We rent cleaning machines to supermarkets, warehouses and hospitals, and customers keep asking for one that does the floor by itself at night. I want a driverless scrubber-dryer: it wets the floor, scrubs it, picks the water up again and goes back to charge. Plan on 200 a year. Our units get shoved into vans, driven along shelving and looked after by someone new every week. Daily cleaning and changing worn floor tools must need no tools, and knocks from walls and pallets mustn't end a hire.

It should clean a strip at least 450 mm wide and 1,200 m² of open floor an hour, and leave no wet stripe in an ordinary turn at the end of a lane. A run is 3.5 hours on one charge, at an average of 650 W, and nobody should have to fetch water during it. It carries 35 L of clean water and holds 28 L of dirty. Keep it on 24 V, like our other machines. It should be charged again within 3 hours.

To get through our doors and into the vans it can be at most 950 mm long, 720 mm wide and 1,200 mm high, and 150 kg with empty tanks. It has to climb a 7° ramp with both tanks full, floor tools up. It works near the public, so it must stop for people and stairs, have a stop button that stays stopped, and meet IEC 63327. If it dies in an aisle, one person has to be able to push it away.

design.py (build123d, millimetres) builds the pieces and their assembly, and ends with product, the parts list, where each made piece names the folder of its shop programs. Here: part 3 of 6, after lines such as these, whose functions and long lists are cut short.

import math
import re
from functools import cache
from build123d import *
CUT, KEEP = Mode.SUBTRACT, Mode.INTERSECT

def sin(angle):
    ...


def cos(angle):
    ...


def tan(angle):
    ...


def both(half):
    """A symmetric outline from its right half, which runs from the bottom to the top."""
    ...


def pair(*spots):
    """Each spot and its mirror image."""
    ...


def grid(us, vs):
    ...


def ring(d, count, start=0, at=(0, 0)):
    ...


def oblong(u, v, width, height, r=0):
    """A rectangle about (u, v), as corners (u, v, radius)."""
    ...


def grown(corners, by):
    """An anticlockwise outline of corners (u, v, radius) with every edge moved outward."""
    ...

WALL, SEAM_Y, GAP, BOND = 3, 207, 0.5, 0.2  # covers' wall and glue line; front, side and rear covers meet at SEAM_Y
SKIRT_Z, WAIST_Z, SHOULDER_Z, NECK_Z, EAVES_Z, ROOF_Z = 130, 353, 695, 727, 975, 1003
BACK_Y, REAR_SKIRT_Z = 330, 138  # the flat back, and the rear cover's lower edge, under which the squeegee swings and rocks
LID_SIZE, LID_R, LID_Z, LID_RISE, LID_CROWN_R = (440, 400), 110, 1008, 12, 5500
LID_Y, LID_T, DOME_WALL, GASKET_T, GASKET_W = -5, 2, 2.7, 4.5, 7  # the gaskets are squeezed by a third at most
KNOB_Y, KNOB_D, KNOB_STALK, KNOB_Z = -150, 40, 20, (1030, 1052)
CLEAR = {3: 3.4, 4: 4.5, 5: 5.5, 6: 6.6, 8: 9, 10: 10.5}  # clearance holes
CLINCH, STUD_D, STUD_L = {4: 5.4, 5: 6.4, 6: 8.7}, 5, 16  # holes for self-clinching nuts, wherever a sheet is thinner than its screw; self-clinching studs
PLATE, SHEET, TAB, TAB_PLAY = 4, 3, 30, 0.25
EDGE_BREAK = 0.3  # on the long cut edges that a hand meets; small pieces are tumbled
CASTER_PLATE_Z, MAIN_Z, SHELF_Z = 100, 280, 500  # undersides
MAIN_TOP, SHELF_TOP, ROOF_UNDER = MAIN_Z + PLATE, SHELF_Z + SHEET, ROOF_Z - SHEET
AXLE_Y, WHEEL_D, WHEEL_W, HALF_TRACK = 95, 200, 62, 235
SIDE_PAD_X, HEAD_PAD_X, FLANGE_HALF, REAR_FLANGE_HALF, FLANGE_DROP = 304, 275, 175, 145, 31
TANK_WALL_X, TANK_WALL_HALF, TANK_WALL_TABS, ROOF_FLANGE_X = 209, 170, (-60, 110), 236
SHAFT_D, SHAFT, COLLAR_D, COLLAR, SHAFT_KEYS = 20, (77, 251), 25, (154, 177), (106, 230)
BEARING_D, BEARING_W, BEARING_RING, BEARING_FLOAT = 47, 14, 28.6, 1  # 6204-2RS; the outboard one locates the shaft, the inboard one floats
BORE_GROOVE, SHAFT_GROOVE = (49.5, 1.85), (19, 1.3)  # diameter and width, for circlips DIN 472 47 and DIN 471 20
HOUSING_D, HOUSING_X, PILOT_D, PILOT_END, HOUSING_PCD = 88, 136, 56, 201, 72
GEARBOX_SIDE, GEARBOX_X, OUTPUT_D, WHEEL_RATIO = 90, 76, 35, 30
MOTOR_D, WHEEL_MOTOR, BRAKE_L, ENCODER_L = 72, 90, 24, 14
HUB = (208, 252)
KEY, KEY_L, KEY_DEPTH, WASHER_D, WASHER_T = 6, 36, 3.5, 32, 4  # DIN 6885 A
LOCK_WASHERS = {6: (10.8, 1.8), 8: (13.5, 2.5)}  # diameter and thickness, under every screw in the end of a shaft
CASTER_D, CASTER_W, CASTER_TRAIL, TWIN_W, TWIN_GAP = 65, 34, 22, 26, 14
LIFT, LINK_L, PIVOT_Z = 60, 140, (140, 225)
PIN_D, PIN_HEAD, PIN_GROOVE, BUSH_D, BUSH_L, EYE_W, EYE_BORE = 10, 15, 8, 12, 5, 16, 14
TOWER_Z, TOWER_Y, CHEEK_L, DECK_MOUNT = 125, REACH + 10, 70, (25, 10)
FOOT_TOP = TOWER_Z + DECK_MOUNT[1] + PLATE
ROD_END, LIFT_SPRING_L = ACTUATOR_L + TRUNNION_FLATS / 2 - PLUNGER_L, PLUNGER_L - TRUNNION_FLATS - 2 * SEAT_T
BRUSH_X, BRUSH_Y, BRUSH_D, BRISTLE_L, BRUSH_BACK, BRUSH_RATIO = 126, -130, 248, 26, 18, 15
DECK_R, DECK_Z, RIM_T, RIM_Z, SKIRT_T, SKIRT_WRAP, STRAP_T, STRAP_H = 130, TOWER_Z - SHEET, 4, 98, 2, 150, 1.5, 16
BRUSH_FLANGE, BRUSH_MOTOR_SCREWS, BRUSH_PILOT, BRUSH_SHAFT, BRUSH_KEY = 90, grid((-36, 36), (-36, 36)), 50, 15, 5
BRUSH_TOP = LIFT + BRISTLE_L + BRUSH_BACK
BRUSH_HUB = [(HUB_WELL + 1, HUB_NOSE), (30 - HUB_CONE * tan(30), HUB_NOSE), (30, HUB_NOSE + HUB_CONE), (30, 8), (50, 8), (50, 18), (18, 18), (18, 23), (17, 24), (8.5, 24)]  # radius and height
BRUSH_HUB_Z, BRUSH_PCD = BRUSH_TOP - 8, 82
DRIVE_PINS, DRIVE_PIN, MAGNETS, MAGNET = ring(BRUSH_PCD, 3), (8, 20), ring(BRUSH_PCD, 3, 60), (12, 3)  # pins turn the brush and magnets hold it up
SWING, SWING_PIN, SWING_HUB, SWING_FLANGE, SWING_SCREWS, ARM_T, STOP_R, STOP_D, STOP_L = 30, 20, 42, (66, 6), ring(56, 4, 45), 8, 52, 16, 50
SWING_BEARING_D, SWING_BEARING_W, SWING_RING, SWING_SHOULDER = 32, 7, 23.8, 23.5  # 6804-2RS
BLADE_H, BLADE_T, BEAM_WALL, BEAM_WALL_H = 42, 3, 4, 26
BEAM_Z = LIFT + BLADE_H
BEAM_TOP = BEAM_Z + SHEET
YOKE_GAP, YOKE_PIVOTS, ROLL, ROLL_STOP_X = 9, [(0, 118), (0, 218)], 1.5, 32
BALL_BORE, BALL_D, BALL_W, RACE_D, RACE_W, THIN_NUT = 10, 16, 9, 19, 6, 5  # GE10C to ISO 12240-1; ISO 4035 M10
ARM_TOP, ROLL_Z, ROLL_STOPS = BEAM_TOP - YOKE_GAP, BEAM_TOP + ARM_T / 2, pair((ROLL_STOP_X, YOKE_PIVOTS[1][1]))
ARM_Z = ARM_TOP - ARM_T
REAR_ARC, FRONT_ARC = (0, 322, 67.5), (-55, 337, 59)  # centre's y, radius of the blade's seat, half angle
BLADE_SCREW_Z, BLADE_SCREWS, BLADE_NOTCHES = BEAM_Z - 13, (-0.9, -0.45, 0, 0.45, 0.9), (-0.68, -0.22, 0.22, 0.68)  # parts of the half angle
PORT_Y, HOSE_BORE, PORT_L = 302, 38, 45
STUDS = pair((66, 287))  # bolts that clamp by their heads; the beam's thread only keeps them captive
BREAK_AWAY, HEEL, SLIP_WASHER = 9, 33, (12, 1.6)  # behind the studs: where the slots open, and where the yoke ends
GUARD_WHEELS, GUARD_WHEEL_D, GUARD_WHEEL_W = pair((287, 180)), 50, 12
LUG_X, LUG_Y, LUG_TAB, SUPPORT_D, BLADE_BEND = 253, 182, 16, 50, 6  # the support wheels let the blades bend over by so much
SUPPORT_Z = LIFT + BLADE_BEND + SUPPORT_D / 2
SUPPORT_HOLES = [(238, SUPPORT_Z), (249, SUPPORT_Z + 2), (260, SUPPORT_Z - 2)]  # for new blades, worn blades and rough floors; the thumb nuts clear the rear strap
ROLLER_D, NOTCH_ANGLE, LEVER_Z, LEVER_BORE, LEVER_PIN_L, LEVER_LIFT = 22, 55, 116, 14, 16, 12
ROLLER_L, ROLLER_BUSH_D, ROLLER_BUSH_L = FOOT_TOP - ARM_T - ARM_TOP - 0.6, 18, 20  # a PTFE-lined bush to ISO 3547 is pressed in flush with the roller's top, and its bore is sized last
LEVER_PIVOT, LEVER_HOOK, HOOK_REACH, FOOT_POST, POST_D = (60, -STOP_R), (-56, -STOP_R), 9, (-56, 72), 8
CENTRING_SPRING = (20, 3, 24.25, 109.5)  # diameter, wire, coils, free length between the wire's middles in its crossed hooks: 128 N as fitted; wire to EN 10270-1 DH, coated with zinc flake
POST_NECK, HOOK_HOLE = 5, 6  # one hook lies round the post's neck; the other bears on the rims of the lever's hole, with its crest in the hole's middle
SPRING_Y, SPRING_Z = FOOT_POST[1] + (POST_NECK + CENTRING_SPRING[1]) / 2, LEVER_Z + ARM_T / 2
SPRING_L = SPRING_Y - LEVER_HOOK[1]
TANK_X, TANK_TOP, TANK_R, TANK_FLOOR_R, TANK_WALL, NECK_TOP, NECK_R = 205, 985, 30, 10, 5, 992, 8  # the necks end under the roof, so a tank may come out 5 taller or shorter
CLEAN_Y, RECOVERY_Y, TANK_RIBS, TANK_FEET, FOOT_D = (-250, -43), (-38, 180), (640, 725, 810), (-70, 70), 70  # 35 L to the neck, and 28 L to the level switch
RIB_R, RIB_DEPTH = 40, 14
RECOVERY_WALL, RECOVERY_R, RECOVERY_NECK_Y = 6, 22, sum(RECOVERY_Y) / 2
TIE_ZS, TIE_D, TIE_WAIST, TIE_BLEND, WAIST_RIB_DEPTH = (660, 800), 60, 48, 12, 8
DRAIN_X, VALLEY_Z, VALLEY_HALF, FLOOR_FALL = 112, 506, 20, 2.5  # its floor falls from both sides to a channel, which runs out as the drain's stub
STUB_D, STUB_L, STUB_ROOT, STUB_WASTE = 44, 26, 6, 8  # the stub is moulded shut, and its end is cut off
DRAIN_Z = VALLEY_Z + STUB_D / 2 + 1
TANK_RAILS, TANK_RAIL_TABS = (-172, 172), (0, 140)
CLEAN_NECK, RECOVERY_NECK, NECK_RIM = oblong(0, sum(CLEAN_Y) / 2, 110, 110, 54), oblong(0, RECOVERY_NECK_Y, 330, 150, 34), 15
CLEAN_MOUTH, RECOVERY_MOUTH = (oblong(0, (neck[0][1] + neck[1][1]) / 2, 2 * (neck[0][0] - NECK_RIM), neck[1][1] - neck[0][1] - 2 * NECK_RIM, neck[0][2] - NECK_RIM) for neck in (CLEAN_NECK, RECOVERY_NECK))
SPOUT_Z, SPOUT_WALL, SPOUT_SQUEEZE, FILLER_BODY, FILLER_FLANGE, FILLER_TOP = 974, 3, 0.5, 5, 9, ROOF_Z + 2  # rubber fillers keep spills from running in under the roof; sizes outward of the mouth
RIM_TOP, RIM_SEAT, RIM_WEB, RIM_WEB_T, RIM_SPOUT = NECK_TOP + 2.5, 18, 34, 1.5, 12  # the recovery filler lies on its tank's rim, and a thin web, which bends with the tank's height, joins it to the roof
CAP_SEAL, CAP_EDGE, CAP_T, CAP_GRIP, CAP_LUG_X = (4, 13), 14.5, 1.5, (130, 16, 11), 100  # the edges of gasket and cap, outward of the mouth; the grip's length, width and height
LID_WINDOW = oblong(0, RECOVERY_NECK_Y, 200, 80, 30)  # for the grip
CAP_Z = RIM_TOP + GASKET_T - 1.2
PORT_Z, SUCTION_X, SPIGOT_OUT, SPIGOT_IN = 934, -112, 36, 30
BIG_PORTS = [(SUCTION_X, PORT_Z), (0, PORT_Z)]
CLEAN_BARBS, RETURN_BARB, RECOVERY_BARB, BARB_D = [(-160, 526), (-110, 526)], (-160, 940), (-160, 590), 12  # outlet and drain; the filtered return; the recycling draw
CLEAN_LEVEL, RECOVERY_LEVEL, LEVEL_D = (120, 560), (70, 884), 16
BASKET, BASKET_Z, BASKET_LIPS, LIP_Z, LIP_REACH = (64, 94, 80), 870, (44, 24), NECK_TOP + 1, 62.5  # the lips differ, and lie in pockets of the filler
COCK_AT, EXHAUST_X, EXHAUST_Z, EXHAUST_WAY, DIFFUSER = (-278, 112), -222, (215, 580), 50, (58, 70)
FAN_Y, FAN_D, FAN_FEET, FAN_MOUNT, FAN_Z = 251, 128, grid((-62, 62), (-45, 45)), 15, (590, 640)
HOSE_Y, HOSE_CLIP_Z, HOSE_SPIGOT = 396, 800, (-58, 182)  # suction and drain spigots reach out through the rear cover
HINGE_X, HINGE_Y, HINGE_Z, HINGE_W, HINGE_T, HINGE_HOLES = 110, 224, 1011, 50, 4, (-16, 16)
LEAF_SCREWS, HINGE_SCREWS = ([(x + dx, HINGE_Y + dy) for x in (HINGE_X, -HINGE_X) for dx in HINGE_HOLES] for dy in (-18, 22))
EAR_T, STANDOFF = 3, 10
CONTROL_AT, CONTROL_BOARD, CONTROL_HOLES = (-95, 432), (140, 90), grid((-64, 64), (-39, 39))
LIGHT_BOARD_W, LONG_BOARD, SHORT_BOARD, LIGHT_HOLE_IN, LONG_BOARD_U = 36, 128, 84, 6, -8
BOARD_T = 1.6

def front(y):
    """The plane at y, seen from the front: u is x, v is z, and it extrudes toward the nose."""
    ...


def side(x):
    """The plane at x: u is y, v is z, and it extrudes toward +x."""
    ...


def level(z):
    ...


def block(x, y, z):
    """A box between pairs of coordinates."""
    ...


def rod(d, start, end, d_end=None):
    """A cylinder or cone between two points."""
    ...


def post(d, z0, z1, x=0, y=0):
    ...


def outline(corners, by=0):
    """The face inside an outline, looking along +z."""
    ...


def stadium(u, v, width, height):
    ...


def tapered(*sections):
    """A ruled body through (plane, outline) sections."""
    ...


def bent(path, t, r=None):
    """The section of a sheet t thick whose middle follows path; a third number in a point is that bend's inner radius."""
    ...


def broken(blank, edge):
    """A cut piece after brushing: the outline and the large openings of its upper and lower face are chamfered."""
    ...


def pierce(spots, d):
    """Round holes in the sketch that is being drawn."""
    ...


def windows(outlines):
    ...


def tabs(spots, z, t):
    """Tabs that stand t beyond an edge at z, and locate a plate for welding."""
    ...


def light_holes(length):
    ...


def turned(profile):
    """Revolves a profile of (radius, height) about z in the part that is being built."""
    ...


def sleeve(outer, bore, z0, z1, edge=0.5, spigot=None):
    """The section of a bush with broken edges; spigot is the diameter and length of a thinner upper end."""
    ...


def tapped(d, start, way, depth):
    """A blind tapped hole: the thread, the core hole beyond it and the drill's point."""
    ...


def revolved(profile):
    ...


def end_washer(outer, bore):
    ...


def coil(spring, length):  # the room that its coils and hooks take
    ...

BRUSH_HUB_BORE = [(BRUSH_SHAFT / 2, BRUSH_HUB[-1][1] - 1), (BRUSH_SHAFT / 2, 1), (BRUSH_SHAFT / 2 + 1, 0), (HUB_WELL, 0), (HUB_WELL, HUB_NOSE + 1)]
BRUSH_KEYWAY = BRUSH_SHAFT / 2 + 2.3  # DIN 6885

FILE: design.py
HUB_FLANGE, MAGNET_SEAT = (BRUSH_HUB[4][1], BRUSH_HUB[5][1]), MAGNET[0] + 0.1


def make_brush_hub():
    with BuildPart() as part:
        turned(BRUSH_HUB + BRUSH_HUB_BORE)
        add(block((0, BRUSH_KEYWAY), (-BRUSH_KEY / 2, BRUSH_KEY / 2), (0, 30)), mode=CUT)
        add([post(DRIVE_PIN[0], *HUB_FLANGE, x, y) for x, y in DRIVE_PINS], mode=CUT)
        floor = HUB_FLANGE[0] + MAGNET[1]
        for x, y in MAGNETS:
            add([post(MAGNET_SEAT, HUB_FLANGE[0], floor, x, y), rod(MAGNET_SEAT, (x, y, floor), (x, y, floor + MAGNET_SEAT / 2 / tan(59)), 0)], mode=CUT)
    return part.part


# ---------------------------------------------------------------- squeegee, about its swing pin
def on_arc(arc, part_of_angle, outward=0):
    centre, radius, half = arc
    return (radius + outward) * sin(half * part_of_angle), centre + (radius + outward) * cos(half * part_of_angle)


def blade_seats(arc, outward, way):
    """Where a blade's screws cross that distance from its seat; z points toward their heads."""
    return [Plane((*on_arc(arc, k, outward), BLADE_SCREW_Z), z_dir=(way * sin(arc[2] * k), way * cos(arc[2] * k), 0)).location for k in BLADE_SCREWS]


def beam_band(arc, outward, t, z0, z1, hole, notches=()):
    """A strip rolled to the squeegee's curve, whose inner face lies so far outward of the blade's seat."""
    centre, radius, half = arc
    with BuildPart() as part:
        section = Pos(0, centre) * Rot(0, 0, -half) * side(0).location * outline(oblong(radius + outward + t / 2, (z0 + z1) / 2, t, z1 - z0))
        revolve(section, axis=Axis((0, centre, 0), (0, 0, 1)), revolution_arc=2 * half)
        add([seat * rod(hole, (0, 0, -1), (0, 0, t + 1)) for seat in blade_seats(arc, outward, 1)], mode=CUT)
        for k in notches:  # they let the water in
            add(Pos(*on_arc(arc, k, outward)) * Rot(0, 0, -half * k) * block((-3, 3), (-5, 5), (z0 - 1, z0 + 9)), mode=CUT)
    return part.part


STRAP_Z = (BLADE_SCREW_Z - 11, BLADE_SCREW_Z + 11)


def make_rear_blade_wall(edge=EDGE_BREAK):
    return broken(beam_band(REAR_ARC, -BEAM_WALL, BEAM_WALL, BEAM_Z - BEAM_WALL_H, BEAM_Z, 4), edge)


def make_front_blade_wall(edge=EDGE_BREAK):
    return broken(beam_band(FRONT_ARC, 0, BEAM_WALL, BEAM_Z - BEAM_WALL_H, BEAM_Z, 4), edge)


def make_rear_blade():
    return beam_band(REAR_ARC, 0, BLADE_T, LIFT, BEAM_Z, CLEAR[4])


def make_front_blade():
    return beam_band(FRONT_ARC, -BLADE_T, BLADE_T, LIFT, BEAM_Z, CLEAR[4], BLADE_NOTCHES)


def make_rear_strap(edge=EDGE_BREAK):
    return broken(beam_band(REAR_ARC, BLADE_T, STRAP_T, *STRAP_Z, CLEAR[4]), edge)


def make_front_strap(edge=EDGE_BREAK):
    return broken(beam_band(FRONT_ARC, -BLADE_T - STRAP_T, STRAP_T, *STRAP_Z, CLEAR[4]), edge)


def make_squeegee_beam(edge=EDGE_BREAK):
    with BuildPart() as part:
        with BuildSketch(level(BEAM_Z)) as sketch:
            with BuildLine():
                rear = ThreePointArc(*[on_arc(REAR_ARC, k, BLADE_T + 1) for k in (-1, 0, 1)])
                fore = ThreePointArc(*[on_arc(FRONT_ARC, k, -BLADE_T - 2) for k in (-1, 0, 1)])
                Line(rear @ 0, fore @ 0)
                Line(rear @ 1, fore @ 1)
            make_face()
            with Locations(*GUARD_WHEELS):
                Circle(20)
            fillet(sketch.vertices(), 2)
            pierce([(0, PORT_Y)], HOSE_BORE - 3)
            pierce(GUARD_WHEELS + STUDS, 6)
            windows([oblong(x, y, SHEET + TAB_PLAY, LUG_TAB + TAB_PLAY) for x, y in pair((LUG_X + SHEET / 2, LUG_Y))])
        extrude(amount=SHEET)
    return broken(part.part, edge)


def make_support_lug():
    """Stands on the beam, and reaches down behind the rear blade."""
    start, end, low = LUG_Y - 14, SUPPORT_HOLES[-1][0] + 11, SUPPORT_Z - 11
    with BuildPart() as part:
        with BuildSketch():
            add(outline([(start, BEAM_TOP, 0), (LUG_Y + 30, BEAM_TOP, 2), (LUG_Y + 40, low, 6), (end, low, 8), (end, BEAM_TOP - 4, 8), (LUG_Y + 33, BEAM_TOP + 17, 20), (start, BEAM_TOP + 11, 3)]))
            add(outline(oblong(LUG_Y, BEAM_TOP, LUG_TAB, 2 * SHEET - 0.6)))
            pierce(SUPPORT_HOLES, 6)
        extrude(amount=SHEET)
    return part.part


def tube(length):
    with BuildPart() as part:
        with BuildSketch():
            Circle(HOSE_BORE / 2)
            Circle(HOSE_BORE / 2 - 1.5, mode=CUT)
        extrude(amount=length)
    return part.part


def make_suction_port():
    return tube(PORT_L)

def make_squeegee_arm():
    """Arm and yoke are narrow where they swing toward the tip rollers."""
    y = YOKE_PIVOTS[1][1]
    with BuildPart() as part:
        with BuildSketch(level(ARM_Z)):
            add(outline(both([(18, -STOP_R - 16, 12), (32, -28, 40), (32, y - 45, 60), (ROLL_STOP_X + 12, y - 12, 10), (ROLL_STOP_X + 12, y + 13, 10)])))
            pierce([(0, 0)], SWING_HUB + 0.2)
            pierce([(0, -STOP_R)], STOP_D)
            pierce(SWING_SCREWS, 5)
            pierce(ROLL_STOPS, 8)
            pierce(YOKE_PIVOTS, BALL_BORE)
        extrude(amount=ARM_T)
    return part.part


def make_squeegee_yoke():
    """On impact the beam slides out of its open slots; the long heels keep a low snag from prising the clamps tight."""
    (x, y), (_, fore), (_, aft) = STUDS[0], *YOKE_PIVOTS
    inner = x - SLIP_WASHER[0] / 2 - 2
    with BuildPart() as part:
        with BuildSketch(level(BEAM_TOP)):
            add(outline(both([(17, fore - 18, 14), (20, aft - 50, 60), (ROLL_STOP_X + 12, aft - 10, 20), (ROLL_STOP_X + 12, aft + 20, 20), (x + 18, y - 12, 12), (x + 18, y + BREAK_AWAY, 4),
                              (inner, y + BREAK_AWAY, 2), (inner, y + HEEL, 4), (x - 26, y + HEEL, 4), (30, 268, 12)])))
            windows([stadium(u, v + 12, CLEAR[6], 24 + CLEAR[6]) for u, v in STUDS])
            pierce(YOKE_PIVOTS, RACE_D)
        extrude(amount=ARM_T)
    return part.part


def make_centring_lever():
    """Its edge is drawn about the roller's middle: a ramp, the notch, and the other ramp. The ramps lean 10 degrees or more to the roller's path, so they don't lock."""
    apex, (boss, _), (hook, _) = -ROLLER_D / 2 / cos(NOTCH_ANGLE), LEVER_PIVOT, LEVER_HOOK
    notch = [((-5 - apex) / tan(NOTCH_ANGLE), -5, 3), (0, apex, 9), ((3.5 + apex) / tan(NOTCH_ANGLE), -3.5, 3)]
    edge = [(boss - 12, 12, 5), (23, -1.5, 90), *notch, (-23, 3, 50), (-35, 17, 2), (-40, 17, 2), (hook + 14, HOOK_REACH, 2)]
    with BuildPart() as part:
        with BuildSketch(level(LEVER_Z)):
            with Locations((0, -STOP_R)):
                add(outline([(boss + 12, -12, 11), (boss + 12, 12, 11), *edge, (hook - 12, HOOK_REACH, 3), (hook - 12, -8, 5), (8, -24, 40), (20, -24, 40)]))
            pierce([LEVER_PIVOT], LEVER_BORE)
            pierce([LEVER_HOOK], HOOK_HOLE)
        extrude(amount=ARM_T)
    return part.part


CENTRING_ROLLER = sleeve(ROLLER_D, ROLLER_BUSH_D, 0, ROLLER_L)
LEVER_BUSH = sleeve(18, PIN_D + 0.1, 0, LEVER_PIN_L - 0.4, spigot=(LEVER_BORE + 0.08, LEVER_Z + ARM_T - (FOOT_TOP - ARM_T - LEVER_PIN_L) - 0.2))  # pressed into the lever from above


def make_centring_roller():
    return revolved(CENTRING_ROLLER)


def make_lever_bush():
    return revolved(LEVER_BUSH)


SWING_Z, FLANGE_Z = (ARM_Z + 3, FOOT_TOP - ARM_T - 3), (ARM_TOP, ARM_TOP + SWING_FLANGE[1])
SWING_SEATS = (ARM_TOP, SWING_Z[1] - SWING_BEARING_W)
SWING_OUTSIDE = [(SWING_HUB / 2 - 1, SWING_Z[0]), (SWING_HUB / 2, SWING_Z[0] + 1), (SWING_HUB / 2, FLANGE_Z[0]), (SWING_FLANGE[0] / 2, FLANGE_Z[0]),
                 (SWING_FLANGE[0] / 2, FLANGE_Z[1]), (SWING_HUB / 2, FLANGE_Z[1]), (SWING_HUB / 2, SWING_Z[1] - 1), (SWING_HUB / 2 - 1, SWING_Z[1])]
SWING_BORE = [(SWING_BEARING_D / 2 + by, z) for by, z in ((0.5, SWING_Z[1]), (0, SWING_Z[1] - 0.5), (0, SWING_SEATS[1]), (-1.5, SWING_SEATS[1]),
                                                          (-1.5, SWING_SEATS[0] + SWING_BEARING_W), (-0.01, SWING_SEATS[0] + SWING_BEARING_W), (-0.01, SWING_SEATS[0] - 1), (0.5, SWING_Z[0]))]  # H7 above, N7 below
SWING_END, SWING_COLLAR, SWING_TAP = SWING_SEATS[0] - 0.1, 34, 14  # the washer stops on the pin's end, so the bearings aren't pinched
SWING_SLIP, SWING_SEAT = SWING_PIN / 2 - 0.005, SWING_PIN / 2 + 0.005  # the lower bearing is pressed into the hub and slides on g5; the upper is pressed on k5, and slides into the hub
SWING_PROFILE = [(SWING_SLIP - 1, SWING_END), (SWING_SLIP, SWING_END + 1), (SWING_SLIP, SWING_SEATS[1] - 1), (SWING_SEAT, SWING_SEATS[1]), (SWING_SEAT, SWING_Z[1]),
                 (SWING_SHOULDER / 2, SWING_Z[1]), (SWING_SHOULDER / 2, SWING_Z[1] + 1), (SWING_COLLAR / 2, SWING_Z[1] + 1),
                 (SWING_COLLAR / 2, FOOT_TOP - ARM_T), (SWING_PIN / 2, FOOT_TOP - ARM_T), (SWING_PIN / 2, FOOT_TOP - 2), (SWING_PIN / 2 - 2, FOOT_TOP)]


def make_swing_hub():
    with BuildPart() as part:
        turned(SWING_OUTSIDE + SWING_BORE)
        add([post(CLEAR[5], *FLANGE_Z, x, y) for x, y in SWING_SCREWS], mode=CUT)
    return part.part


def make_swing_pin():
    with BuildPart() as part:
        turned([(0, SWING_END), *SWING_PROFILE, (0, FOOT_TOP)])
        add(tapped(6, (0, 0, SWING_END), (0, 0, 1), SWING_TAP), mode=CUT)
    return part.part


def make_swing_washer():
    return end_washer(SWING_SHOULDER, CLEAR[6])


GUARD_WHEEL = sleeve(GUARD_WHEEL_D, 8.2, 0, GUARD_WHEEL_W - 0.4, 0.8)
SUPPORT_WHEEL = sleeve(SUPPORT_D, 8.2, 0, GUARD_WHEEL_W - 0.4, 1.5)


def make_guard_wheel():
    return revolved(GUARD_WHEEL)


def make_support_wheel():
    return revolved(SUPPORT_WHEEL)


def make_centring_spring():
    return coil(CENTRING_SPRING, SPRING_L)


# ---------------------------------------------------------------- tanks and lid
def neck_on(neck, wall):
    rim = -wall * tan(22.5)
    return tapered((level(NECK_TOP - wall - 10), grown(neck, rim + 10)), (level(NECK_TOP - wall), grown(neck, rim)))


def clean_form(wall=0):
    """A ribbed tank with two locating feet and a neck; with wall, the room inside it."""
    middle = sum(CLEAN_Y) / 2
    with BuildPart() as part:
        add(block((wall - TANK_X, TANK_X - wall), (CLEAN_Y[0] + wall, CLEAN_Y[1] - wall), (SHELF_TOP + wall, TANK_TOP - wall)))
        fillet([edge for row in part.edges().group_by(Axis.Z)[1:] for edge in row], TANK_R - wall)
        fillet(part.edges().group_by(Axis.Z)[0], TANK_FLOOR_R - wall)
        for z in TANK_RIBS:
            add([rod(2 * (RIB_R + wall), (-250, y, z), (250, y, z)) for y in (CLEAN_Y[0] - RIB_R + RIB_DEPTH, CLEAN_Y[1] + RIB_R - RIB_DEPTH)], mode=CUT)
        add([rod(FOOT_D - 2 * wall * tan(22.5) - 20, (x, middle, SHELF_TOP - 10 + wall), (x, middle, SHELF_TOP + 2 + wall), FOOT_D + 4 - 2 * wall * tan(22.5)) for x in TANK_FEET])
        add(neck_on(CLEAN_NECK, wall))
        fillet(part.faces().sort_by(Axis.Z)[-1].edges(), NECK_R - wall)
    return part.part


def floor_at(x):
    """The underside of the recovery tank."""
    return VALLEY_Z + (abs(x - DRAIN_X) - VALLEY_HALF) * tan(FLOOR_FALL)


def tie(z, wall):
    """The hole through the recovery tank that two tapered cores leave where they meet."""
    half, r, blend = RECOVERY_Y[1] - RECOVERY_NECK_Y - wall, TIE_D / 2 + wall, TIE_BLEND - wall
    end = [(r, half, blend), (r + TIE_BLEND + 4, half, 0), (r + TIE_BLEND + 4, half + 4, 0), (0, half + 4, 0)]
    section = [(u, -v, blend) for u, v, blend in end[::-1]] + [(TIE_WAIST / 2 + wall, 0, 0), *end]
    return Pos(0, RECOVERY_NECK_Y, z) * Solid.revolve(outline(section), 360, Axis.Y)


def recovery_form(wall=0):
    """A tank with a sloping floor, a drain stub, ties, a rib between them and a neck; with wall, the room inside it."""
    x = TANK_X
    section = [(-x, floor_at(-x), 0), (DRAIN_X - VALLEY_HALF, VALLEY_Z, 100), (DRAIN_X + VALLEY_HALF, VALLEY_Z, 100), (x, floor_at(x), 0), (x, TANK_TOP, 0), (-x, TANK_TOP, 0)]
    with BuildPart() as part:
        extrude(front(RECOVERY_Y[1] - wall) * outline(section, -wall), amount=RECOVERY_Y[1] - RECOVERY_Y[0] - 2 * wall)
        fillet(part.edges().filter_by(lambda edge: abs(edge.center().Y - RECOVERY_NECK_Y) > 1 or abs(edge.center().X) > x - wall - 1), RECOVERY_R - wall)
        add(rod(STUB_D - 2 * wall, (DRAIN_X, RECOVERY_Y[1] - 40, DRAIN_Z), (DRAIN_X, RECOVERY_Y[1] + STUB_L + STUB_WASTE - wall, DRAIN_Z)))
        fillet(part.edges(Select.NEW), STUB_ROOT + wall)
        for y in (RECOVERY_Y[0] - RIB_R + WAIST_RIB_DEPTH, RECOVERY_Y[1] + RIB_R - WAIST_RIB_DEPTH):
            add(rod(2 * (RIB_R + wall), (-250, y, sum(TIE_ZS) / 2), (250, y, sum(TIE_ZS) / 2)), mode=CUT)
        add([tie(z, wall) for z in TIE_ZS], mode=CUT)
        add(neck_on(RECOVERY_NECK, wall))
        fillet(part.edges(Select.NEW), NECK_R + wall)
        fillet(part.faces().sort_by(Axis.Z)[-1].edges(), NECK_R - wall)
    return part.part


def clean_ports():
    return [(*spot, BARB_D) for spot in (*CLEAN_BARBS, RETURN_BARB)] + [(*CLEAN_LEVEL, LEVEL_D)]


def recovery_ports():
    return [(*spot, HOSE_BORE) for spot in BIG_PORTS] + [(*RECOVERY_BARB, BARB_D), (*RECOVERY_LEVEL, LEVEL_D)]


STUB_BORE = STUB_D - 2 * RECOVERY_WALL


def tank(form, wall, neck, ports):
    with BuildPart() as part:
        add(form())
        add(form(wall), mode=CUT)
        extrude(level(NECK_TOP - 8) * outline(neck, -NECK_RIM), amount=10, mode=CUT)
        add([rod(d, (x, face - 8, z), (x, face + 8, z)) for face, x, z, d in ports], mode=CUT)
    return part.part


@cache
def make_clean_tank():
    return tank(clean_form, TANK_WALL, CLEAN_NECK, [(CLEAN_Y[0], *port) for port in clean_ports()])


@cache
def make_recovery_tank():
    return tank(recovery_form, RECOVERY_WALL, RECOVERY_NECK, [(RECOVERY_Y[1], *port) for port in recovery_ports()] + [(RECOVERY_Y[1] + STUB_L + STUB_WASTE, DRAIN_X, DRAIN_Z, STUB_D + 2)])


def tank_rail(x):
    """The recovery tank lies on two of these, between the ramps at their ends."""
    (start, end), z = RECOVERY_Y, floor_at(x - math.copysign(SHEET / 2, x - DRAIN_X))
    with BuildPart() as part:
        with BuildSketch():
            add(outline([(start - 4, SHELF_TOP, 0), (end + 14, SHELF_TOP, 0), (end + 14, z + 26, 4), (end + 4, z + 26, 2), (end + 1, z + 11, 0), (end - 10, z, 0), (start + 10, z, 0), (start, z + 10, 1), (start - 4, z + 10, 1)]))
            tabs(TANK_RAIL_TABS, SHELF_TOP, SHEET)
        extrude(amount=SHEET)
    return part.part


def make_high_tank_rail():
    return tank_rail(TANK_RAILS[0])


def make_low_tank_rail():
    return tank_rail(TANK_RAILS[1])


def filler_bore(mouth):
    inside = SPOUT_SQUEEZE - SPOUT_WALL
    return tapered(*[(level(z), grown(mouth, by)) for z, by in ((SPOUT_Z, inside - 0.6), (FILLER_TOP - 1.5, inside), (FILLER_TOP, inside + 1.5))])


def make_clean_filler():
    """Its flange is bonded on the roof, and its spout is squeezed in the tank's mouth at whatever height that lies: spills run into the tank or off the roof."""
    with BuildPart() as part:
        add(tapered(*[(level(z), grown(CLEAN_MOUTH, by)) for z, by in ((SPOUT_Z, SPOUT_SQUEEZE - 2), (SPOUT_Z + 5, SPOUT_SQUEEZE), (ROOF_Z, SPOUT_SQUEEZE))]))
        extrude(level(ROOF_UNDER - 1) * outline(CLEAN_MOUTH, FILLER_BODY), amount=SHEET + 1)
        extrude(level(ROOF_Z) * outline(CLEAN_MOUTH, FILLER_FLANGE), amount=FILLER_TOP - ROOF_Z)
        add(filler_bore(CLEAN_MOUTH), mode=CUT)
    return part.part


def rim_hollows():
    """The recovery filler's bore and trough, and the pockets for the basket's lips."""
    inside = SPOUT_SQUEEZE - SPOUT_WALL
    rooms = [((NECK_TOP - RIM_SPOUT, inside - 0.3), (RIM_TOP, inside)), ((RIM_TOP, RIM_WEB - 0.3), (FILLER_TOP, RIM_WEB))]
    pockets = [block((SUCTION_X - width / 2 - 0.5, SUCTION_X + width / 2 + 0.5), (RECOVERY_NECK_Y, RECOVERY_NECK_Y + hand * (LIP_REACH + 0.5)), (LIP_Z, RIM_TOP)) for hand, width in zip((-1, 1), BASKET_LIPS)]
    return [tapered(*[(level(z), grown(RECOVERY_MOUTH, by)) for z, by in rows]) for rows in rooms] + pockets


def make_recovery_filler():
    """The cap presses its seat on the tank's rim, and lies between its six lugs; the web only keeps spills out of the robot."""
    foot, (x, y, _) = NECK_TOP - RIM_SPOUT, grown(RECOVERY_MOUTH, CAP_EDGE + 2.5)[1]
    lugs = [oblong(u, v, 24, 3, 1) for u, v in grid((-CAP_LUG_X, CAP_LUG_X), (y, 2 * RECOVERY_NECK_Y - y))] + [oblong(u, RECOVERY_NECK_Y, 3, 24, 1) for u in (x, -x)]
    with BuildPart() as part:
        add(tapered(*[(level(z), grown(RECOVERY_MOUTH, by)) for z, by in ((foot, SPOUT_SQUEEZE - 1.5), (foot + 4, SPOUT_SQUEEZE), (NECK_TOP, SPOUT_SQUEEZE))]))
        extrude(level(NECK_TOP) * outline(RECOVERY_MOUTH, RIM_SEAT), amount=RIM_TOP - NECK_TOP)
        extrude(level(RIM_TOP - RIM_WEB_T) * outline(RECOVERY_MOUTH, RIM_WEB + RIM_WEB_T), amount=ROOF_Z - RIM_TOP + RIM_WEB_T)
        extrude(level(ROOF_Z) * outline(RECOVERY_MOUTH, RIM_WEB + 7), amount=FILLER_TOP - ROOF_Z)
        add(rim_hollows(), mode=CUT)
        add([tapered((level(RIM_TOP), lug), (level(CAP_Z + 3), grown(lug, -0.4))) for lug in lugs])
    return part.part


def make_recovery_cap():
    """It lies loose under the lid, and the vacuum draws it tight on the tank."""
    with BuildPart() as part:
        extrude(level(CAP_Z) * outline(RECOVERY_MOUTH, CAP_EDGE), amount=CAP_T)
    return part.part


def make_cap_grip():
    (length, width, height), z = CAP_GRIP, CAP_T / 2
    half = [(length / 2 - 32, height - z), (length / 2 - 16, z), (length / 2, z)]
    with BuildPart() as part:
        extrude(front(0) * bent([(-u, v) for u, v in half[::-1]] + half, CAP_T), amount=width / 2, both=True)
    return part.part


def make_debris_basket():
    """A perforated trough, with a window in line with the suction spigot."""
    w, d, _ = BASKET
    lip, r = LIP_Z - BASKET_Z + 0.5, d / 2 - 8
    with BuildPart() as part:
        extrude(side(0) * bent([(-LIP_REACH, lip), (-d / 2, lip), (-d / 2, 0, r), (d / 2, 0, r), (d / 2, lip), (LIP_REACH, lip)], 1), amount=w / 2, both=True)
        add([block((x * width / 2, x * w), (0, hand * d), (lip - 8, lip + 1)) for hand, width in zip((-1, 1), BASKET_LIPS) for x in (1, -1)], mode=CUT)
        extrude(front(d / 2) * outline(oblong(0, PORT_Z - BASKET_Z + 2, w - 16, 50, 6)), amount=2, both=True, mode=CUT)
        with BuildSketch():
            with GridLocations(8, 8, 7, 2):
                Circle(2)
        extrude(amount=2, both=True, mode=CUT)
    return part.part


def make_basket_end():
    """It ends just under the cap, which won't lie flat on a basket that is out of its pockets."""
    (_, d, h), top = BASKET, RIM_TOP + 2 - BASKET_Z
    with BuildPart() as part:
        with BuildSketch():
            add(outline(both([(d / 2 - 0.5, 0.5, d / 2 - 8), (d / 2 - 0.5, top, 6)])))
            with Locations((0, h / 2)), GridLocations(9, 9, 7, 6):
                Circle(2.5, mode=CUT)
            pierce([(0, top - 22)], 30)
        extrude(amount=1)
    return part.part


def make_exhaust_pipe():
    """Takes the fan's wet air down past the bays, to the diffuser."""
    return tube(EXHAUST_Z[1] - EXHAUST_Z[0])


def make_lid_plate():
    with BuildPart() as part:
        with BuildSketch(level(LID_Z - LID_T)):
            add(outline(oblong(0, LID_Y, *LID_SIZE, LID_R)))
            add([outline(oblong(x, HINGE_Y - 32, HINGE_W, 48, 3)) for x in (HINGE_X, -HINGE_X)])
            windows([LID_WINDOW])
            pierce(LEAF_SCREWS, CLINCH[4])
            pierce([(0, KNOB_Y)], CLEAR[6])
        extrude(amount=LID_T)
    return part.part


def make_recovery_gasket():
    with BuildPart() as part:
        with BuildSketch(level(CAP_Z - GASKET_T)):
            add(outline(RECOVERY_MOUTH, CAP_SEAL[1]))
            windows([grown(RECOVERY_MOUTH, CAP_SEAL[0])])
        extrude(amount=GASKET_T)
    return part.part


def make_clean_gasket():
    """Lies on the roof round the filler, so the hinges alone set its squeeze; its gap vents the tank."""
    with BuildPart() as part:
        with BuildSketch(level(LID_Z - LID_T - GASKET_T)):
            add(outline(CLEAN_MOUTH, FILLER_FLANGE + 1 + GASKET_W))
            windows([grown(CLEAN_MOUTH, FILLER_FLANGE + 1), oblong(0, CLEAN_MOUTH[1][1], 6, 50)])
        extrude(amount=GASKET_T)
    return part.part


KNOB_PROFILE = [(KNOB_STALK / 2 - 0.5, LID_Z), (KNOB_STALK / 2, LID_Z + 0.5), (KNOB_STALK / 2, KNOB_Z[0]), (KNOB_D / 2 - 2, KNOB_Z[0]), (KNOB_D / 2, KNOB_Z[0] + 2), (KNOB_D / 2, KNOB_Z[1] - 2), (KNOB_D / 2 - 2, KNOB_Z[1])]
KNOB_TAP = 12


def make_lid_knob():
    with BuildPart() as part:
        turned([(0, LID_Z), *KNOB_PROFILE, (0, KNOB_Z[1])])
        add(tapped(6, (0, 0, LID_Z), (0, 0, 1), KNOB_TAP), mode=CUT)
    return part.part


# ---------------------------------------------------------------- circuit boards, bare
def board(size, holes):
    with BuildPart() as part:
        with BuildSketch():
            Rectangle(*size)
            pierce(holes, 3.2)
        extrude(amount=BOARD_T)
    return part.part


def make_control_board():
    return board(CONTROL_BOARD, CONTROL_HOLES)


def make_long_light_board():
    return board((LIGHT_BOARD_W, LONG_BOARD), light_holes(LONG_BOARD))


def make_short_light_board():
    return board((LIGHT_BOARD_W, SHORT_BOARD), light_holes(SHORT_BOARD))


# ---------------------------------------------------------------- standard parts
CAP_HEAD, BUTTON_HEAD = {3: 5.5, 4: 7, 5: 8.5, 6: 10, 8: 13}, {3: 5.7, 4: 7.6, 5: 9.5, 6: 10.5, 8: 14}
HEXAGON_HEAD = {6: (10, 4), 10: (16, 6.4)}


def hexagon(flats, z0, z1):
    return Solid.extrude(level(z0) * outline(ring(flats / cos(30), 6)), (0, 0, z1 - z0))


def fused(bodies, hollows=()):
    """A bought piece, from the plain bodies of its outside."""
    with BuildPart() as part:
        add(list(bodies))
        if hollows:
            add(list(hollows), mode=CUT)
    return part.part


def slab(corners, z0, z1):
    return Solid.extrude(level(z0) * outline(corners), (0, 0, z1 - z0))


@cache
def standard_screw(name):
    """A screw by its name, such as ISO4762 M6x16; it bears on z = 0."""
    kind, size = name.split()
    d, length = map(float, size.lstrip("M").split("x"))
    r, tip = d / 2, 0.8 * d if kind == "TAPPING" else min(0.12 * d, 0.6)
    shank = [(0, -length), (0.5 if kind == "TAPPING" else r - tip, -length), (r, tip - length), (r, 0)]
    with BuildPart() as part:
        if kind == "ISO4762":
            turned([*shank, (CAP_HEAD[d] / 2, 0), (CAP_HEAD[d] / 2, 0.9 * d), (0.45 * CAP_HEAD[d], d), (0, d)])
            add(hexagon(0.8 * d, 0.45 * d, d), mode=CUT)
        elif kind == "ISO7380":
            rim = BUTTON_HEAD[d] / 2
            turned([*shank, (rim, 0), (rim, 0.08 * d), (0.9 * rim, 0.22 * d), (0.42 * rim, 0.55 * d), (0, 0.55 * d)])
            add(hexagon(0.6 * d, 0.2 * d, d), mode=CUT)
        elif kind == "ISO7380-2":
            turned([*shank, (1.18 * d, 0), (1.18 * d, 0.2 * d), (0.8 * d, 0.2 * d), (0.4 * d, 0.55 * d), (0, 0.55 * d)])
            add(hexagon(0.6 * d, 0.2 * d, d), mode=CUT)
        elif kind == "DIN464":
            turned([*shank, (d, 0), (d, 1.5 * d), (2 * d, 1.5 * d), (2 * d, 2.3 * d), (0, 2.3 * d)])
        elif kind == "ISO4017":
            turned([*shank, (0, 0)])
            add(hexagon(HEXAGON_HEAD[d][0], 0, HEXAGON_HEAD[d][1]))
        else:
            turned([*shank, (0.95 * d, 0), (0.95 * d, 0.48 * d), (0.64 * d, 0.83 * d), (0, 0.83 * d)])
            add([block((-2.4, 2.4), (-0.5, 0.5), (2, 5)), block((-0.5, 0.5), (-2.4, 2.4), (2, 5))], mode=CUT)
    return part.part


def lock_nut(d):  # ISO 7040
    flats, body, height = {5: (8, 4.7, 6.2), 6: (10, 5.2, 7), 8: (13, 6.8, 9.2), 10: (16, 8.4, 11.4)}[d]
    return fused([hexagon(flats, 0, body), rod(0.94 * flats, (0, 0, body), (0, 0, height), 0.8 * flats)], [post(d, 0, height)])


def clinch_nut(d):
    body, height = {4: (7.9, 2), 5: (8.7, 2), 6: (11, 4)}[d]
    return fused([post(body, 0, height), post(CLINCH[d], -0.9, 0)], [post(d, -1, height)])


def make_stud():
    return revolved([(0, 0), (STUD_D / 2, 0), (STUD_D / 2, STUD_L - 0.6), (STUD_D / 2 - 0.6, STUD_L), (0, STUD_L)])


def lock_washer(d):
    outer, t = LOCK_WASHERS[d]
    return fused([post(outer, -t, 0)], [post(CLEAR[d], -t, 0)])


def make_slip_washer():
    outer, t = SLIP_WASHER
    return fused([post(outer, 0, t)], [post(6.4, 0, t)])


def make_thumb_nut():  # DIN 466 M6
    return fused([post(12, 0, 7.8), post(24, 7.8, 13.8)], [post(6, 0, 14)])


def make_support_nut():  # DIN 467 M6
    return fused([post(24, 0, 6)], [post(6, 0, 6)])


def dowel(d, length, edge=None):
    edge = edge or d / 10
    return revolved([(0, 0), (d / 2 - edge, 0), (d / 2, edge), (d / 2, length - edge), (d / 2 - edge, length), (0, length)])


def make_pin_clip():  # DIN 6799 8
    return fused([post(16, 0, 1)], [post(PIN_GROOVE, 0, 1), block((0, 9), (-3.4, 3.4), (0, 1))])


SHOULDER_SCREWS = {8: (6, 11, 13, 5.5), 10: (8, 13, 16, 7)}  # ISO 7379: thread and its length, head and its height


def shoulder_screw(d, length):
    """Its shoulder bears on z = 0."""
    thread, reach, head, height = SHOULDER_SCREWS[d]
    return fused([post(thread, -reach, 0), post(d - 0.03, 0, length), post(head, length, length + height)], [hexagon(d / 2, length + 2, length + height)])


def make_shaft_circlip():  # DIN 471 20
    return fused([post(23.6, 0, 1.2), block((9, 13.5), (-4, 4), (0, 1.2))], [post(SHAFT_GROOVE[0], 0, 2), block((0, 14), (-0.8, 0.8), (0, 2))])


def make_bore_circlip():  # DIN 472 47
    return fused([post(BORE_GROOVE[0], 0, 1.75)], [post(42, 0, 2), block((0, 26), (-5, 5), (0, 2))])


def bearing_ring(outer, bore, width):
    return revolved(sleeve(outer, bore, 0, width, 0.3))


def make_yoke_ball():
    return fused([Solid.make_sphere(BALL_D / 2) & post(RACE_D, -BALL_W / 2, BALL_W / 2)], [post(BALL_BORE, -BALL_W, BALL_W)])


def make_yoke_race():
    return fused([post(RACE_D - 0.03, -RACE_W / 2, RACE_W / 2)], [Solid.make_sphere(BALL_D / 2 + 0.03)])


def make_pitch_nut():
    return fused([hexagon(HEXAGON_HEAD[10][0], 0, THIN_NUT)], [post(BALL_BORE, 0, THIN_NUT)])


def make_spring_post():
    middle = FOOT_TOP - ARM_T - SPRING_Z
    return fused([post(POST_D, -7, middle - 2), post(11, 0, 1.5), post(POST_NECK, 0, middle + 2), hexagon(7, middle + 2, middle + 5)])


def flanged_bush(bore, outer, length, flange=18, t=1):
    """Its flange stands on z = 0, and it is pressed in toward -z."""
    return revolved([(bore / 2, t), (bore / 2, t - length), (outer / 2, t - length), (outer / 2, 0), (flange / 2, 0), (flange / 2, t)])


def make_roller_bush():
    return bearing_ring(ROLLER_BUSH_D, STOP_D + 0.06, ROLLER_BUSH_L)


def make_board_standoff():
    return fused([hexagon(5.5, 0, STANDOFF), post(3, -5, 0)], [post(3, STANDOFF - 7, STANDOFF)])


PANEL_STANDOFF = HEAD_PAD_X - WALL - TANK_WALL_X - SHEET


def make_panel_standoff():
    return fused([hexagon(8, 0, PANEL_STANDOFF)], [post(5, 0, 15), post(5, PANEL_STANDOFF - 15, PANEL_STANDOFF)])


def parallel_key(width, length):
    return fused([Solid.extrude(side(0) * outline(stadium(0, 0, width, length)), (width, 0, 0))])


def keyed_bore(d, key, top, z0, z1):
    return [post(d, z0, z1), block((0, top), (-key / 2, key / 2), (z0, z1))]


# ---------------------------------------------------------------- bought drives; about the axle, x is up
GEARBOX_Z = (GEARBOX_X + HOUSING_X) / 2
WHEEL_KEYWAY = SHAFT_D / 2 + 2.8
MOTOR_SEAT = Plane((GEARBOX_SIDE / 2, 0, GEARBOX_Z), x_dir=(0, 0, 1), z_dir=(1, 0, 0)).location
BRUSH_GEARBOX_TOP, BRUSH_MOTOR = TOWER_Z + 55, 88
MOTOR_FLANGE, MOTOR_SCREWS, MOTOR_SHAFT, MOTOR_FLAT, INPUT_D = (60, 86, 6), grid((-24, 24), (-36, 36)), 16, 5, 20
MOTOR_SEATS = (MOTOR_SEAT, Pos(0, 0, BRUSH_GEARBOX_TOP))


def motor_socket(seat, depth):
    """The room for a gearbox's input sleeve, and the tapped holes for its motor."""
    return [seat * hole for hole in (post(INPUT_D + 0.2, -depth, 0), *[post(5, -8, 0, x, y) for x, y in MOTOR_SCREWS])]


def motor_shaft(z0, z1):
    return post(12, z0, z1) - block((MOTOR_FLAT, 7), (-7, 7), (z0, 0))


def gearbox_input(depth):
    return fused([post(INPUT_D, -depth, -0.5)], [motor_shaft(-MOTOR_SHAFT - 1, 0)])


WHEEL_INPUT, BRUSH_INPUT = (GEARBOX_SIDE - OUTPUT_D) / 2 - 0.5, 22


def output_bearings(play=0):
    """They hold the hollow output in its case; the shaft slides through it."""
    return [post(44 + 2 * play, z - play, z + 8 + play) for z in (GEARBOX_X + 4, HOUSING_X - 12)]


def make_wheel_gearbox():
    case = [slab(oblong(0, 0, GEARBOX_SIDE, GEARBOX_SIDE, 10), GEARBOX_X, HOUSING_X), post(BEARING_D - 0.05, HOUSING_X, HOUSING_X + 3)]
    holes = [post(CLEAR[6], 0, 200, x, y) for x, y in ring(HOUSING_PCD, 4, 45)]
    return fused(case, [post(OUTPUT_D + 0.2, 0, 200), *output_bearings(0.1), *motor_socket(MOTOR_SEAT, GEARBOX_SIDE / 2), *holes])


def make_wheel_output():
    return fused([post(OUTPUT_D, GEARBOX_X, HOUSING_X), *output_bearings()], keyed_bore(SHAFT_D, KEY, WHEEL_KEYWAY, 0, 200))


MOTOR_SOCKET = (MOTOR_D / 2 + 8, 23)  # from the axis, and below the top


def stator(length):
    """A brushless motor's housing and winding, with its socket toward +y."""
    socket = block((-11, 11), (30, MOTOR_SOCKET[0]), (length - MOTOR_SOCKET[1] - 11, length - MOTOR_SOCKET[1] + 11))
    ends = [slab(oblong(0, 0, *MOTOR_FLANGE[:2], 5), 0, MOTOR_FLANGE[2]), *[post(MOTOR_D, z, z + 10) for z in (0, length - 10)]]
    return fused([post(MOTOR_D - 3, 0, length), *ends, socket], [post(41, 10, length - 10), post(12.2, 0, length), *[post(CLEAR[5], 0, 10, x, y) for x, y in MOTOR_SCREWS]])


def rotor(length, above):
    return fused([motor_shaft(-MOTOR_SHAFT, length + above), post(40, 13, length - 13)])


RELEASE = (38, 30, -25)  # where a Bowden cable's sheath ends, on either side of a brake


def make_wheel_brake():
    """A yoke hangs on it, which lifts the armature when it is pulled to the rear."""
    x, y, z = RELEASE
    yoke = [block((hand * (x - 1), hand * (x + 3)), span, (z - 5, 14)) for hand in (1, -1) for span in ((-5, 5), (y - 4, y))]
    yoke += [block((-x, x), span, (6, 14)) for span in ((-5, 5), (y - 4, y))] + [rod(1.5, (hand * (x + 1), 0, z), (hand * (x + 1), y, z)) for hand in (1, -1)]
    return fused([post(66, 0, BRAKE_L), block((-5, 5), (30, MOTOR_SOCKET[0]), (6, 14)), *yoke], [post(12.4, 0, BRAKE_L)])


def make_wheel_encoder():
    return fused([post(44, 0, ENCODER_L)], [post(12.4, 0, ENCODER_L - 3)])


def make_wheel_hub():
    rim = (HALF_TRACK - WHEEL_W / 2 + 2, HALF_TRACK + WHEEL_W / 2 - 2)
    with BuildPart() as part:
        turned([(5, HUB[0]), (22, HUB[0]), (24, 232, 4), (78, 232, 4), (80, rim[0]), (86, rim[0]), (86, rim[1]), (80, rim[1]), (78, 242, 4), (24, 242, 4), (22, HUB[1]), (5, HUB[1])])
        add(keyed_bore(SHAFT_D, KEY, WHEEL_KEYWAY, 200, 270), mode=CUT)
    return part.part


def make_wheel_tyre():
    z0, z1, r = HALF_TRACK - WHEEL_W / 2, HALF_TRACK + WHEEL_W / 2, WHEEL_D / 2
    return revolved([(86, z0), (r, z0, 13), (r, z1, 13), (86, z1)])


def make_brush_gearbox():
    case = [slab(oblong(0, 0, BRUSH_FLANGE, BRUSH_FLANGE, 8), TOWER_Z, TOWER_Z + 8), post(BRUSH_PILOT, DECK_Z, TOWER_Z), post(76, TOWER_Z, BRUSH_GEARBOX_TOP),
            slab(oblong(0, 0, *MOTOR_FLANGE[:2], 5), BRUSH_GEARBOX_TOP - 10, BRUSH_GEARBOX_TOP)]
    return fused(case, [*motor_socket(MOTOR_SEATS[1], BRUSH_GEARBOX_TOP), *[post(CLEAR[6], 0, 300, x, y) for x, y in BRUSH_MOTOR_SCREWS]])

def make_brush_output():
    shoulder = BRUSH_HUB_Z + BRUSH_HUB[-1][1]
    seat = Solid.extrude(side(BRUSH_SHAFT / 2 - 3) * outline(stadium(0, BRUSH_HUB_Z + 13, BRUSH_KEY, 18)), (5, 0, 0))
    return fused([post(BRUSH_SHAFT - 0.03, BRUSH_HUB_Z + 0.5, shoulder), post(INPUT_D, shoulder, BRUSH_GEARBOX_TOP - BRUSH_INPUT - 0.5)], [seat, post(6, 0, BRUSH_HUB_Z + 14)])


def make_brush():
    """A moulded back with water holes, and a ring of polypropylene tufts."""
    back = LIFT + BRISTLE_L
    with BuildPart() as part:
        turned([(30.15, back), (55, back), (54, LIFT), (BRUSH_D / 2, LIFT), (BRUSH_D / 2 - 6, back), (BRUSH_D / 2 - 4, back), (BRUSH_D / 2 - 4, BRUSH_TOP, 3), (76, BRUSH_TOP), (72, BRUSH_TOP - 8), (58, BRUSH_TOP - 8), (54, BRUSH_TOP), (31.5, BRUSH_TOP), (30.15, BRUSH_TOP - 1.5)])
        with PolarLocations(90, 24):
            add(block((-40, 40), (-1.5, 1.5), (LIFT, back)), mode=CUT)
        add([post(9, 0, 200, x, y) for x, y in ring(130, 6, 30)], mode=CUT)
        add([brush_ring(), *drive_holes()], mode=CUT)
    return part.part


def brush_ring():
    """The steel ring that is moulded into a brush's back."""
    return post(100, BRUSH_TOP - 2.5, BRUSH_TOP) + post(106, BRUSH_TOP - 2.5, BRUSH_TOP - 1.5) - post(64, 0, BRUSH_TOP)


def drive_holes():
    return [post(DRIVE_PIN[0] + 0.6, 0, BRUSH_TOP, x, y) for x, y in DRIVE_PINS]


def make_brush_plate():
    return fused([brush_ring()], drive_holes())


def make_actuator_case():
    lug = [rod(22, (-EYE_W / 2, 0, 0), (EYE_W / 2, 0, 0)), block((-EYE_W / 2, EYE_W / 2), (0, 17), (-11, 11))]
    gears = Solid.extrude(front(40) * outline(oblong(0, -16, 38, 64, 14)), (0, -24, 0))
    return fused([*lug, gears, rod(28, (0, 40, 0), (0, 125, 0)), rod(32, (0, 40, -31), (0, 92, -31))], [rod(EYE_BORE, (-10, 0, 0), (10, 0, 0)), rod(18.2, (0, 44, 0), (0, 126, 0))])


def make_actuator_rod():
    return fused([rod(18, (0, 44, 0), (0, ROD_END, 0))], [rod(8, (0, ROD_END - 16, 0), (0, ROD_END, 0))])


def make_deck_mount():
    d, height = DECK_MOUNT
    return fused([post(d, 0, height), post(6, -8, height + 13)])


def make_caster_stem():
    return fused([post(46, CASTER_PLATE_Z - 8, CASTER_PLATE_Z), post(10, CASTER_PLATE_Z, CASTER_PLATE_Z + 18)], [post(16.1, 0, CASTER_PLATE_Z - 2)])


def caster_fork(legs, pins=(), bores=()):
    crown, hub = CASTER_PLATE_Z - 8.1, CASTER_D / 2
    leg = outline([(-16, crown - 8, 0), (CASTER_TRAIL - 8, hub - 9, 7), (CASTER_TRAIL + 11, hub - 9, 7), (17, crown - 8, 0)])
    cheeks = [Solid.extrude(side(x0) * leg, (x1 - x0, 0, 0)) for x0, x1 in legs]
    return fused([post(46, crown - 12, crown), post(16, crown, CASTER_PLATE_Z - 2), *cheeks, *pins], bores)


def caster_axle(d, half):
    return rod(d, (-half, CASTER_TRAIL, CASTER_D / 2), (half, CASTER_TRAIL, CASTER_D / 2))


def caster_wheel(width):
    r, h = CASTER_D / 2, width / 2
    return revolved([(4.05, -h), (10, -h), (12, 2 - h), (19, 2 - h), (21, -h), (r, -h, 9), (r, h, 9), (21, h), (19, h - 2), (12, h - 2), (10, h), (4.05, h)])


def make_twin_wheel():
    return fused([post(8.3, -TWIN_GAP / 2 - TWIN_W, TWIN_GAP / 2 + TWIN_W), *[Pos(0, 0, hand * (TWIN_GAP + TWIN_W) / 2) * caster_wheel(TWIN_W) for hand in (1, -1)]])


# ---------------------------------------------------------------- bought water and air parts
def pipe(points, radius, outer, bore):
    """A hose or elbow along points, with bends of that radius."""
    with BuildPart() as part:
        with BuildLine() as path:
            FilletPolyline(*points, radius=radius)
        with BuildSketch(Plane(points[0], z_dir=Vector(points[1]) - Vector(points[0]))):
            Circle(outer / 2)
            Circle(bore / 2, mode=CUT)
        sweep(path=path.line)
    return part.part


CUFF_D, CUFF_BORE, CUFF_Y = HOSE_BORE + 6, HOSE_BORE - 2, RECOVERY_Y[1] + 12  # rubber hoses stretch over their spigots
FAN_TOP = FAN_Z[1] + 28
FAN_OUTLET_Z, MUFFLER_X, MUFFLER_L = sum(FAN_Z) / 2, -76, 110
OUTSIDE_CUFF_Y, ELBOW_END = BACK_Y + 4, PORT_Z - 60


def spigot(inside, outside):
    return fused([post(HOSE_BORE, inside, outside - 3), rod(HOSE_BORE, (0, 0, outside - 3), (0, 0, outside), HOSE_BORE - 3), post(56, 0, 4)], [post(HOSE_BORE - 6, inside, outside)])


def make_tank_barb():
    return fused([post(BARB_D, -TANK_WALL, 22), post(26, 0, 3), rod(9, (0, 0, 15), (24, 0, 15))], [post(6, -6, 18), rod(6, (0, 0, 15), (25, 0, 15))])


def make_return_valve():
    return fused([post(BARB_D, -TANK_WALL, 12), post(26, 0, 3), rod(16, (-9, 0, 12), (9, 0, 12)), rod(9, (0, 0, 12), (24, 0, 12))], [post(6, -6, 14), rod(6, (0, 0, 12), (25, 0, 12))])


def make_drain_cock():
    """Screwed through the main plate, inside the right door; its spout points at the floor."""
    return fused([hexagon(17, 0, 24), post(9, 24, 44), post(10, -8, 0), post(8, -50, -8), block((-4, 4), (-16, -6), (8, 16)), block((-4, 4), (-19, -15), (8, 42))], [post(6, -50, 44)])


def make_level_switch():
    return fused([post(LEVEL_D + 0.1, -TANK_WALL - 8, 12), post(26, 0, 3), post(15, -62, -20), post(8, -20, 0)])


def make_air_duct():
    return pipe([(0, CUFF_Y, PORT_Z), (0, FAN_Y, PORT_Z), (0, FAN_Y, FAN_TOP - 24)], 30, CUFF_D, CUFF_BORE)


def make_exhaust_elbow():
    return pipe([(MUFFLER_X - MUFFLER_L + 24, FAN_Y, FAN_OUTLET_Z), (EXHAUST_X, FAN_Y, FAN_OUTLET_Z), (EXHAUST_X, FAN_Y, EXHAUST_Z[1] - 24)], 30, CUFF_D, CUFF_BORE)


def make_suction_elbow():
    return pipe([(SUCTION_X, OUTSIDE_CUFF_Y, PORT_Z), (SUCTION_X, HOSE_Y, PORT_Z), (SUCTION_X, HOSE_Y, ELBOW_END)], 30, CUFF_D, CUFF_BORE)


NIPPLE_HALF = 28


def make_hose_nipple():
    return revolved(sleeve(HOSE_BORE, HOSE_BORE - 6, -NIPPLE_HALF, NIPPLE_HALF, 1))


def make_drain_spigot():
    """Its socket is fused on the tank's stub."""
    r, socket, end = HOSE_BORE / 2, STUB_D / 2, HOSE_SPIGOT[1]
    return revolved([(socket, STUB_ROOT + 1), (socket + 3, STUB_ROOT + 1), (socket + 3, STUB_L + 3), (r, STUB_L + 9), (r, end - 3), (r - 1.5, end), (STUB_BORE / 2, end), (STUB_BORE / 2, STUB_L), (socket, STUB_L)])


def make_drain_hose():
    hose = pipe([(DRAIN_X, OUTSIDE_CUFF_Y, DRAIN_Z), (DRAIN_X, HOSE_Y, DRAIN_Z), (DRAIN_X, HOSE_Y, PORT_Z)], 32, CUFF_D, CUFF_BORE)
    return fused([hose, post(CUFF_D + 6, PORT_Z - 2, PORT_Z + 22, DRAIN_X, HOSE_Y)])


def make_diffuser():
    """A cup with a closed end: the air leaves sideways through its foam lining, at about 3 m/s."""
    d, length = DIFFUSER
    slits = [Rot(0, 0, a) * block((-d, d), (-11, 11), (8 - length, -8)) for a in (0, 60, 120)]
    return fused([post(d, -length, 0), post(CUFF_D, 0, 24)], [post(d - 6, 3 - length, -3), post(HOSE_BORE - 3, -3, 0), post(HOSE_BORE - 0.08, 0, 24), *slits])
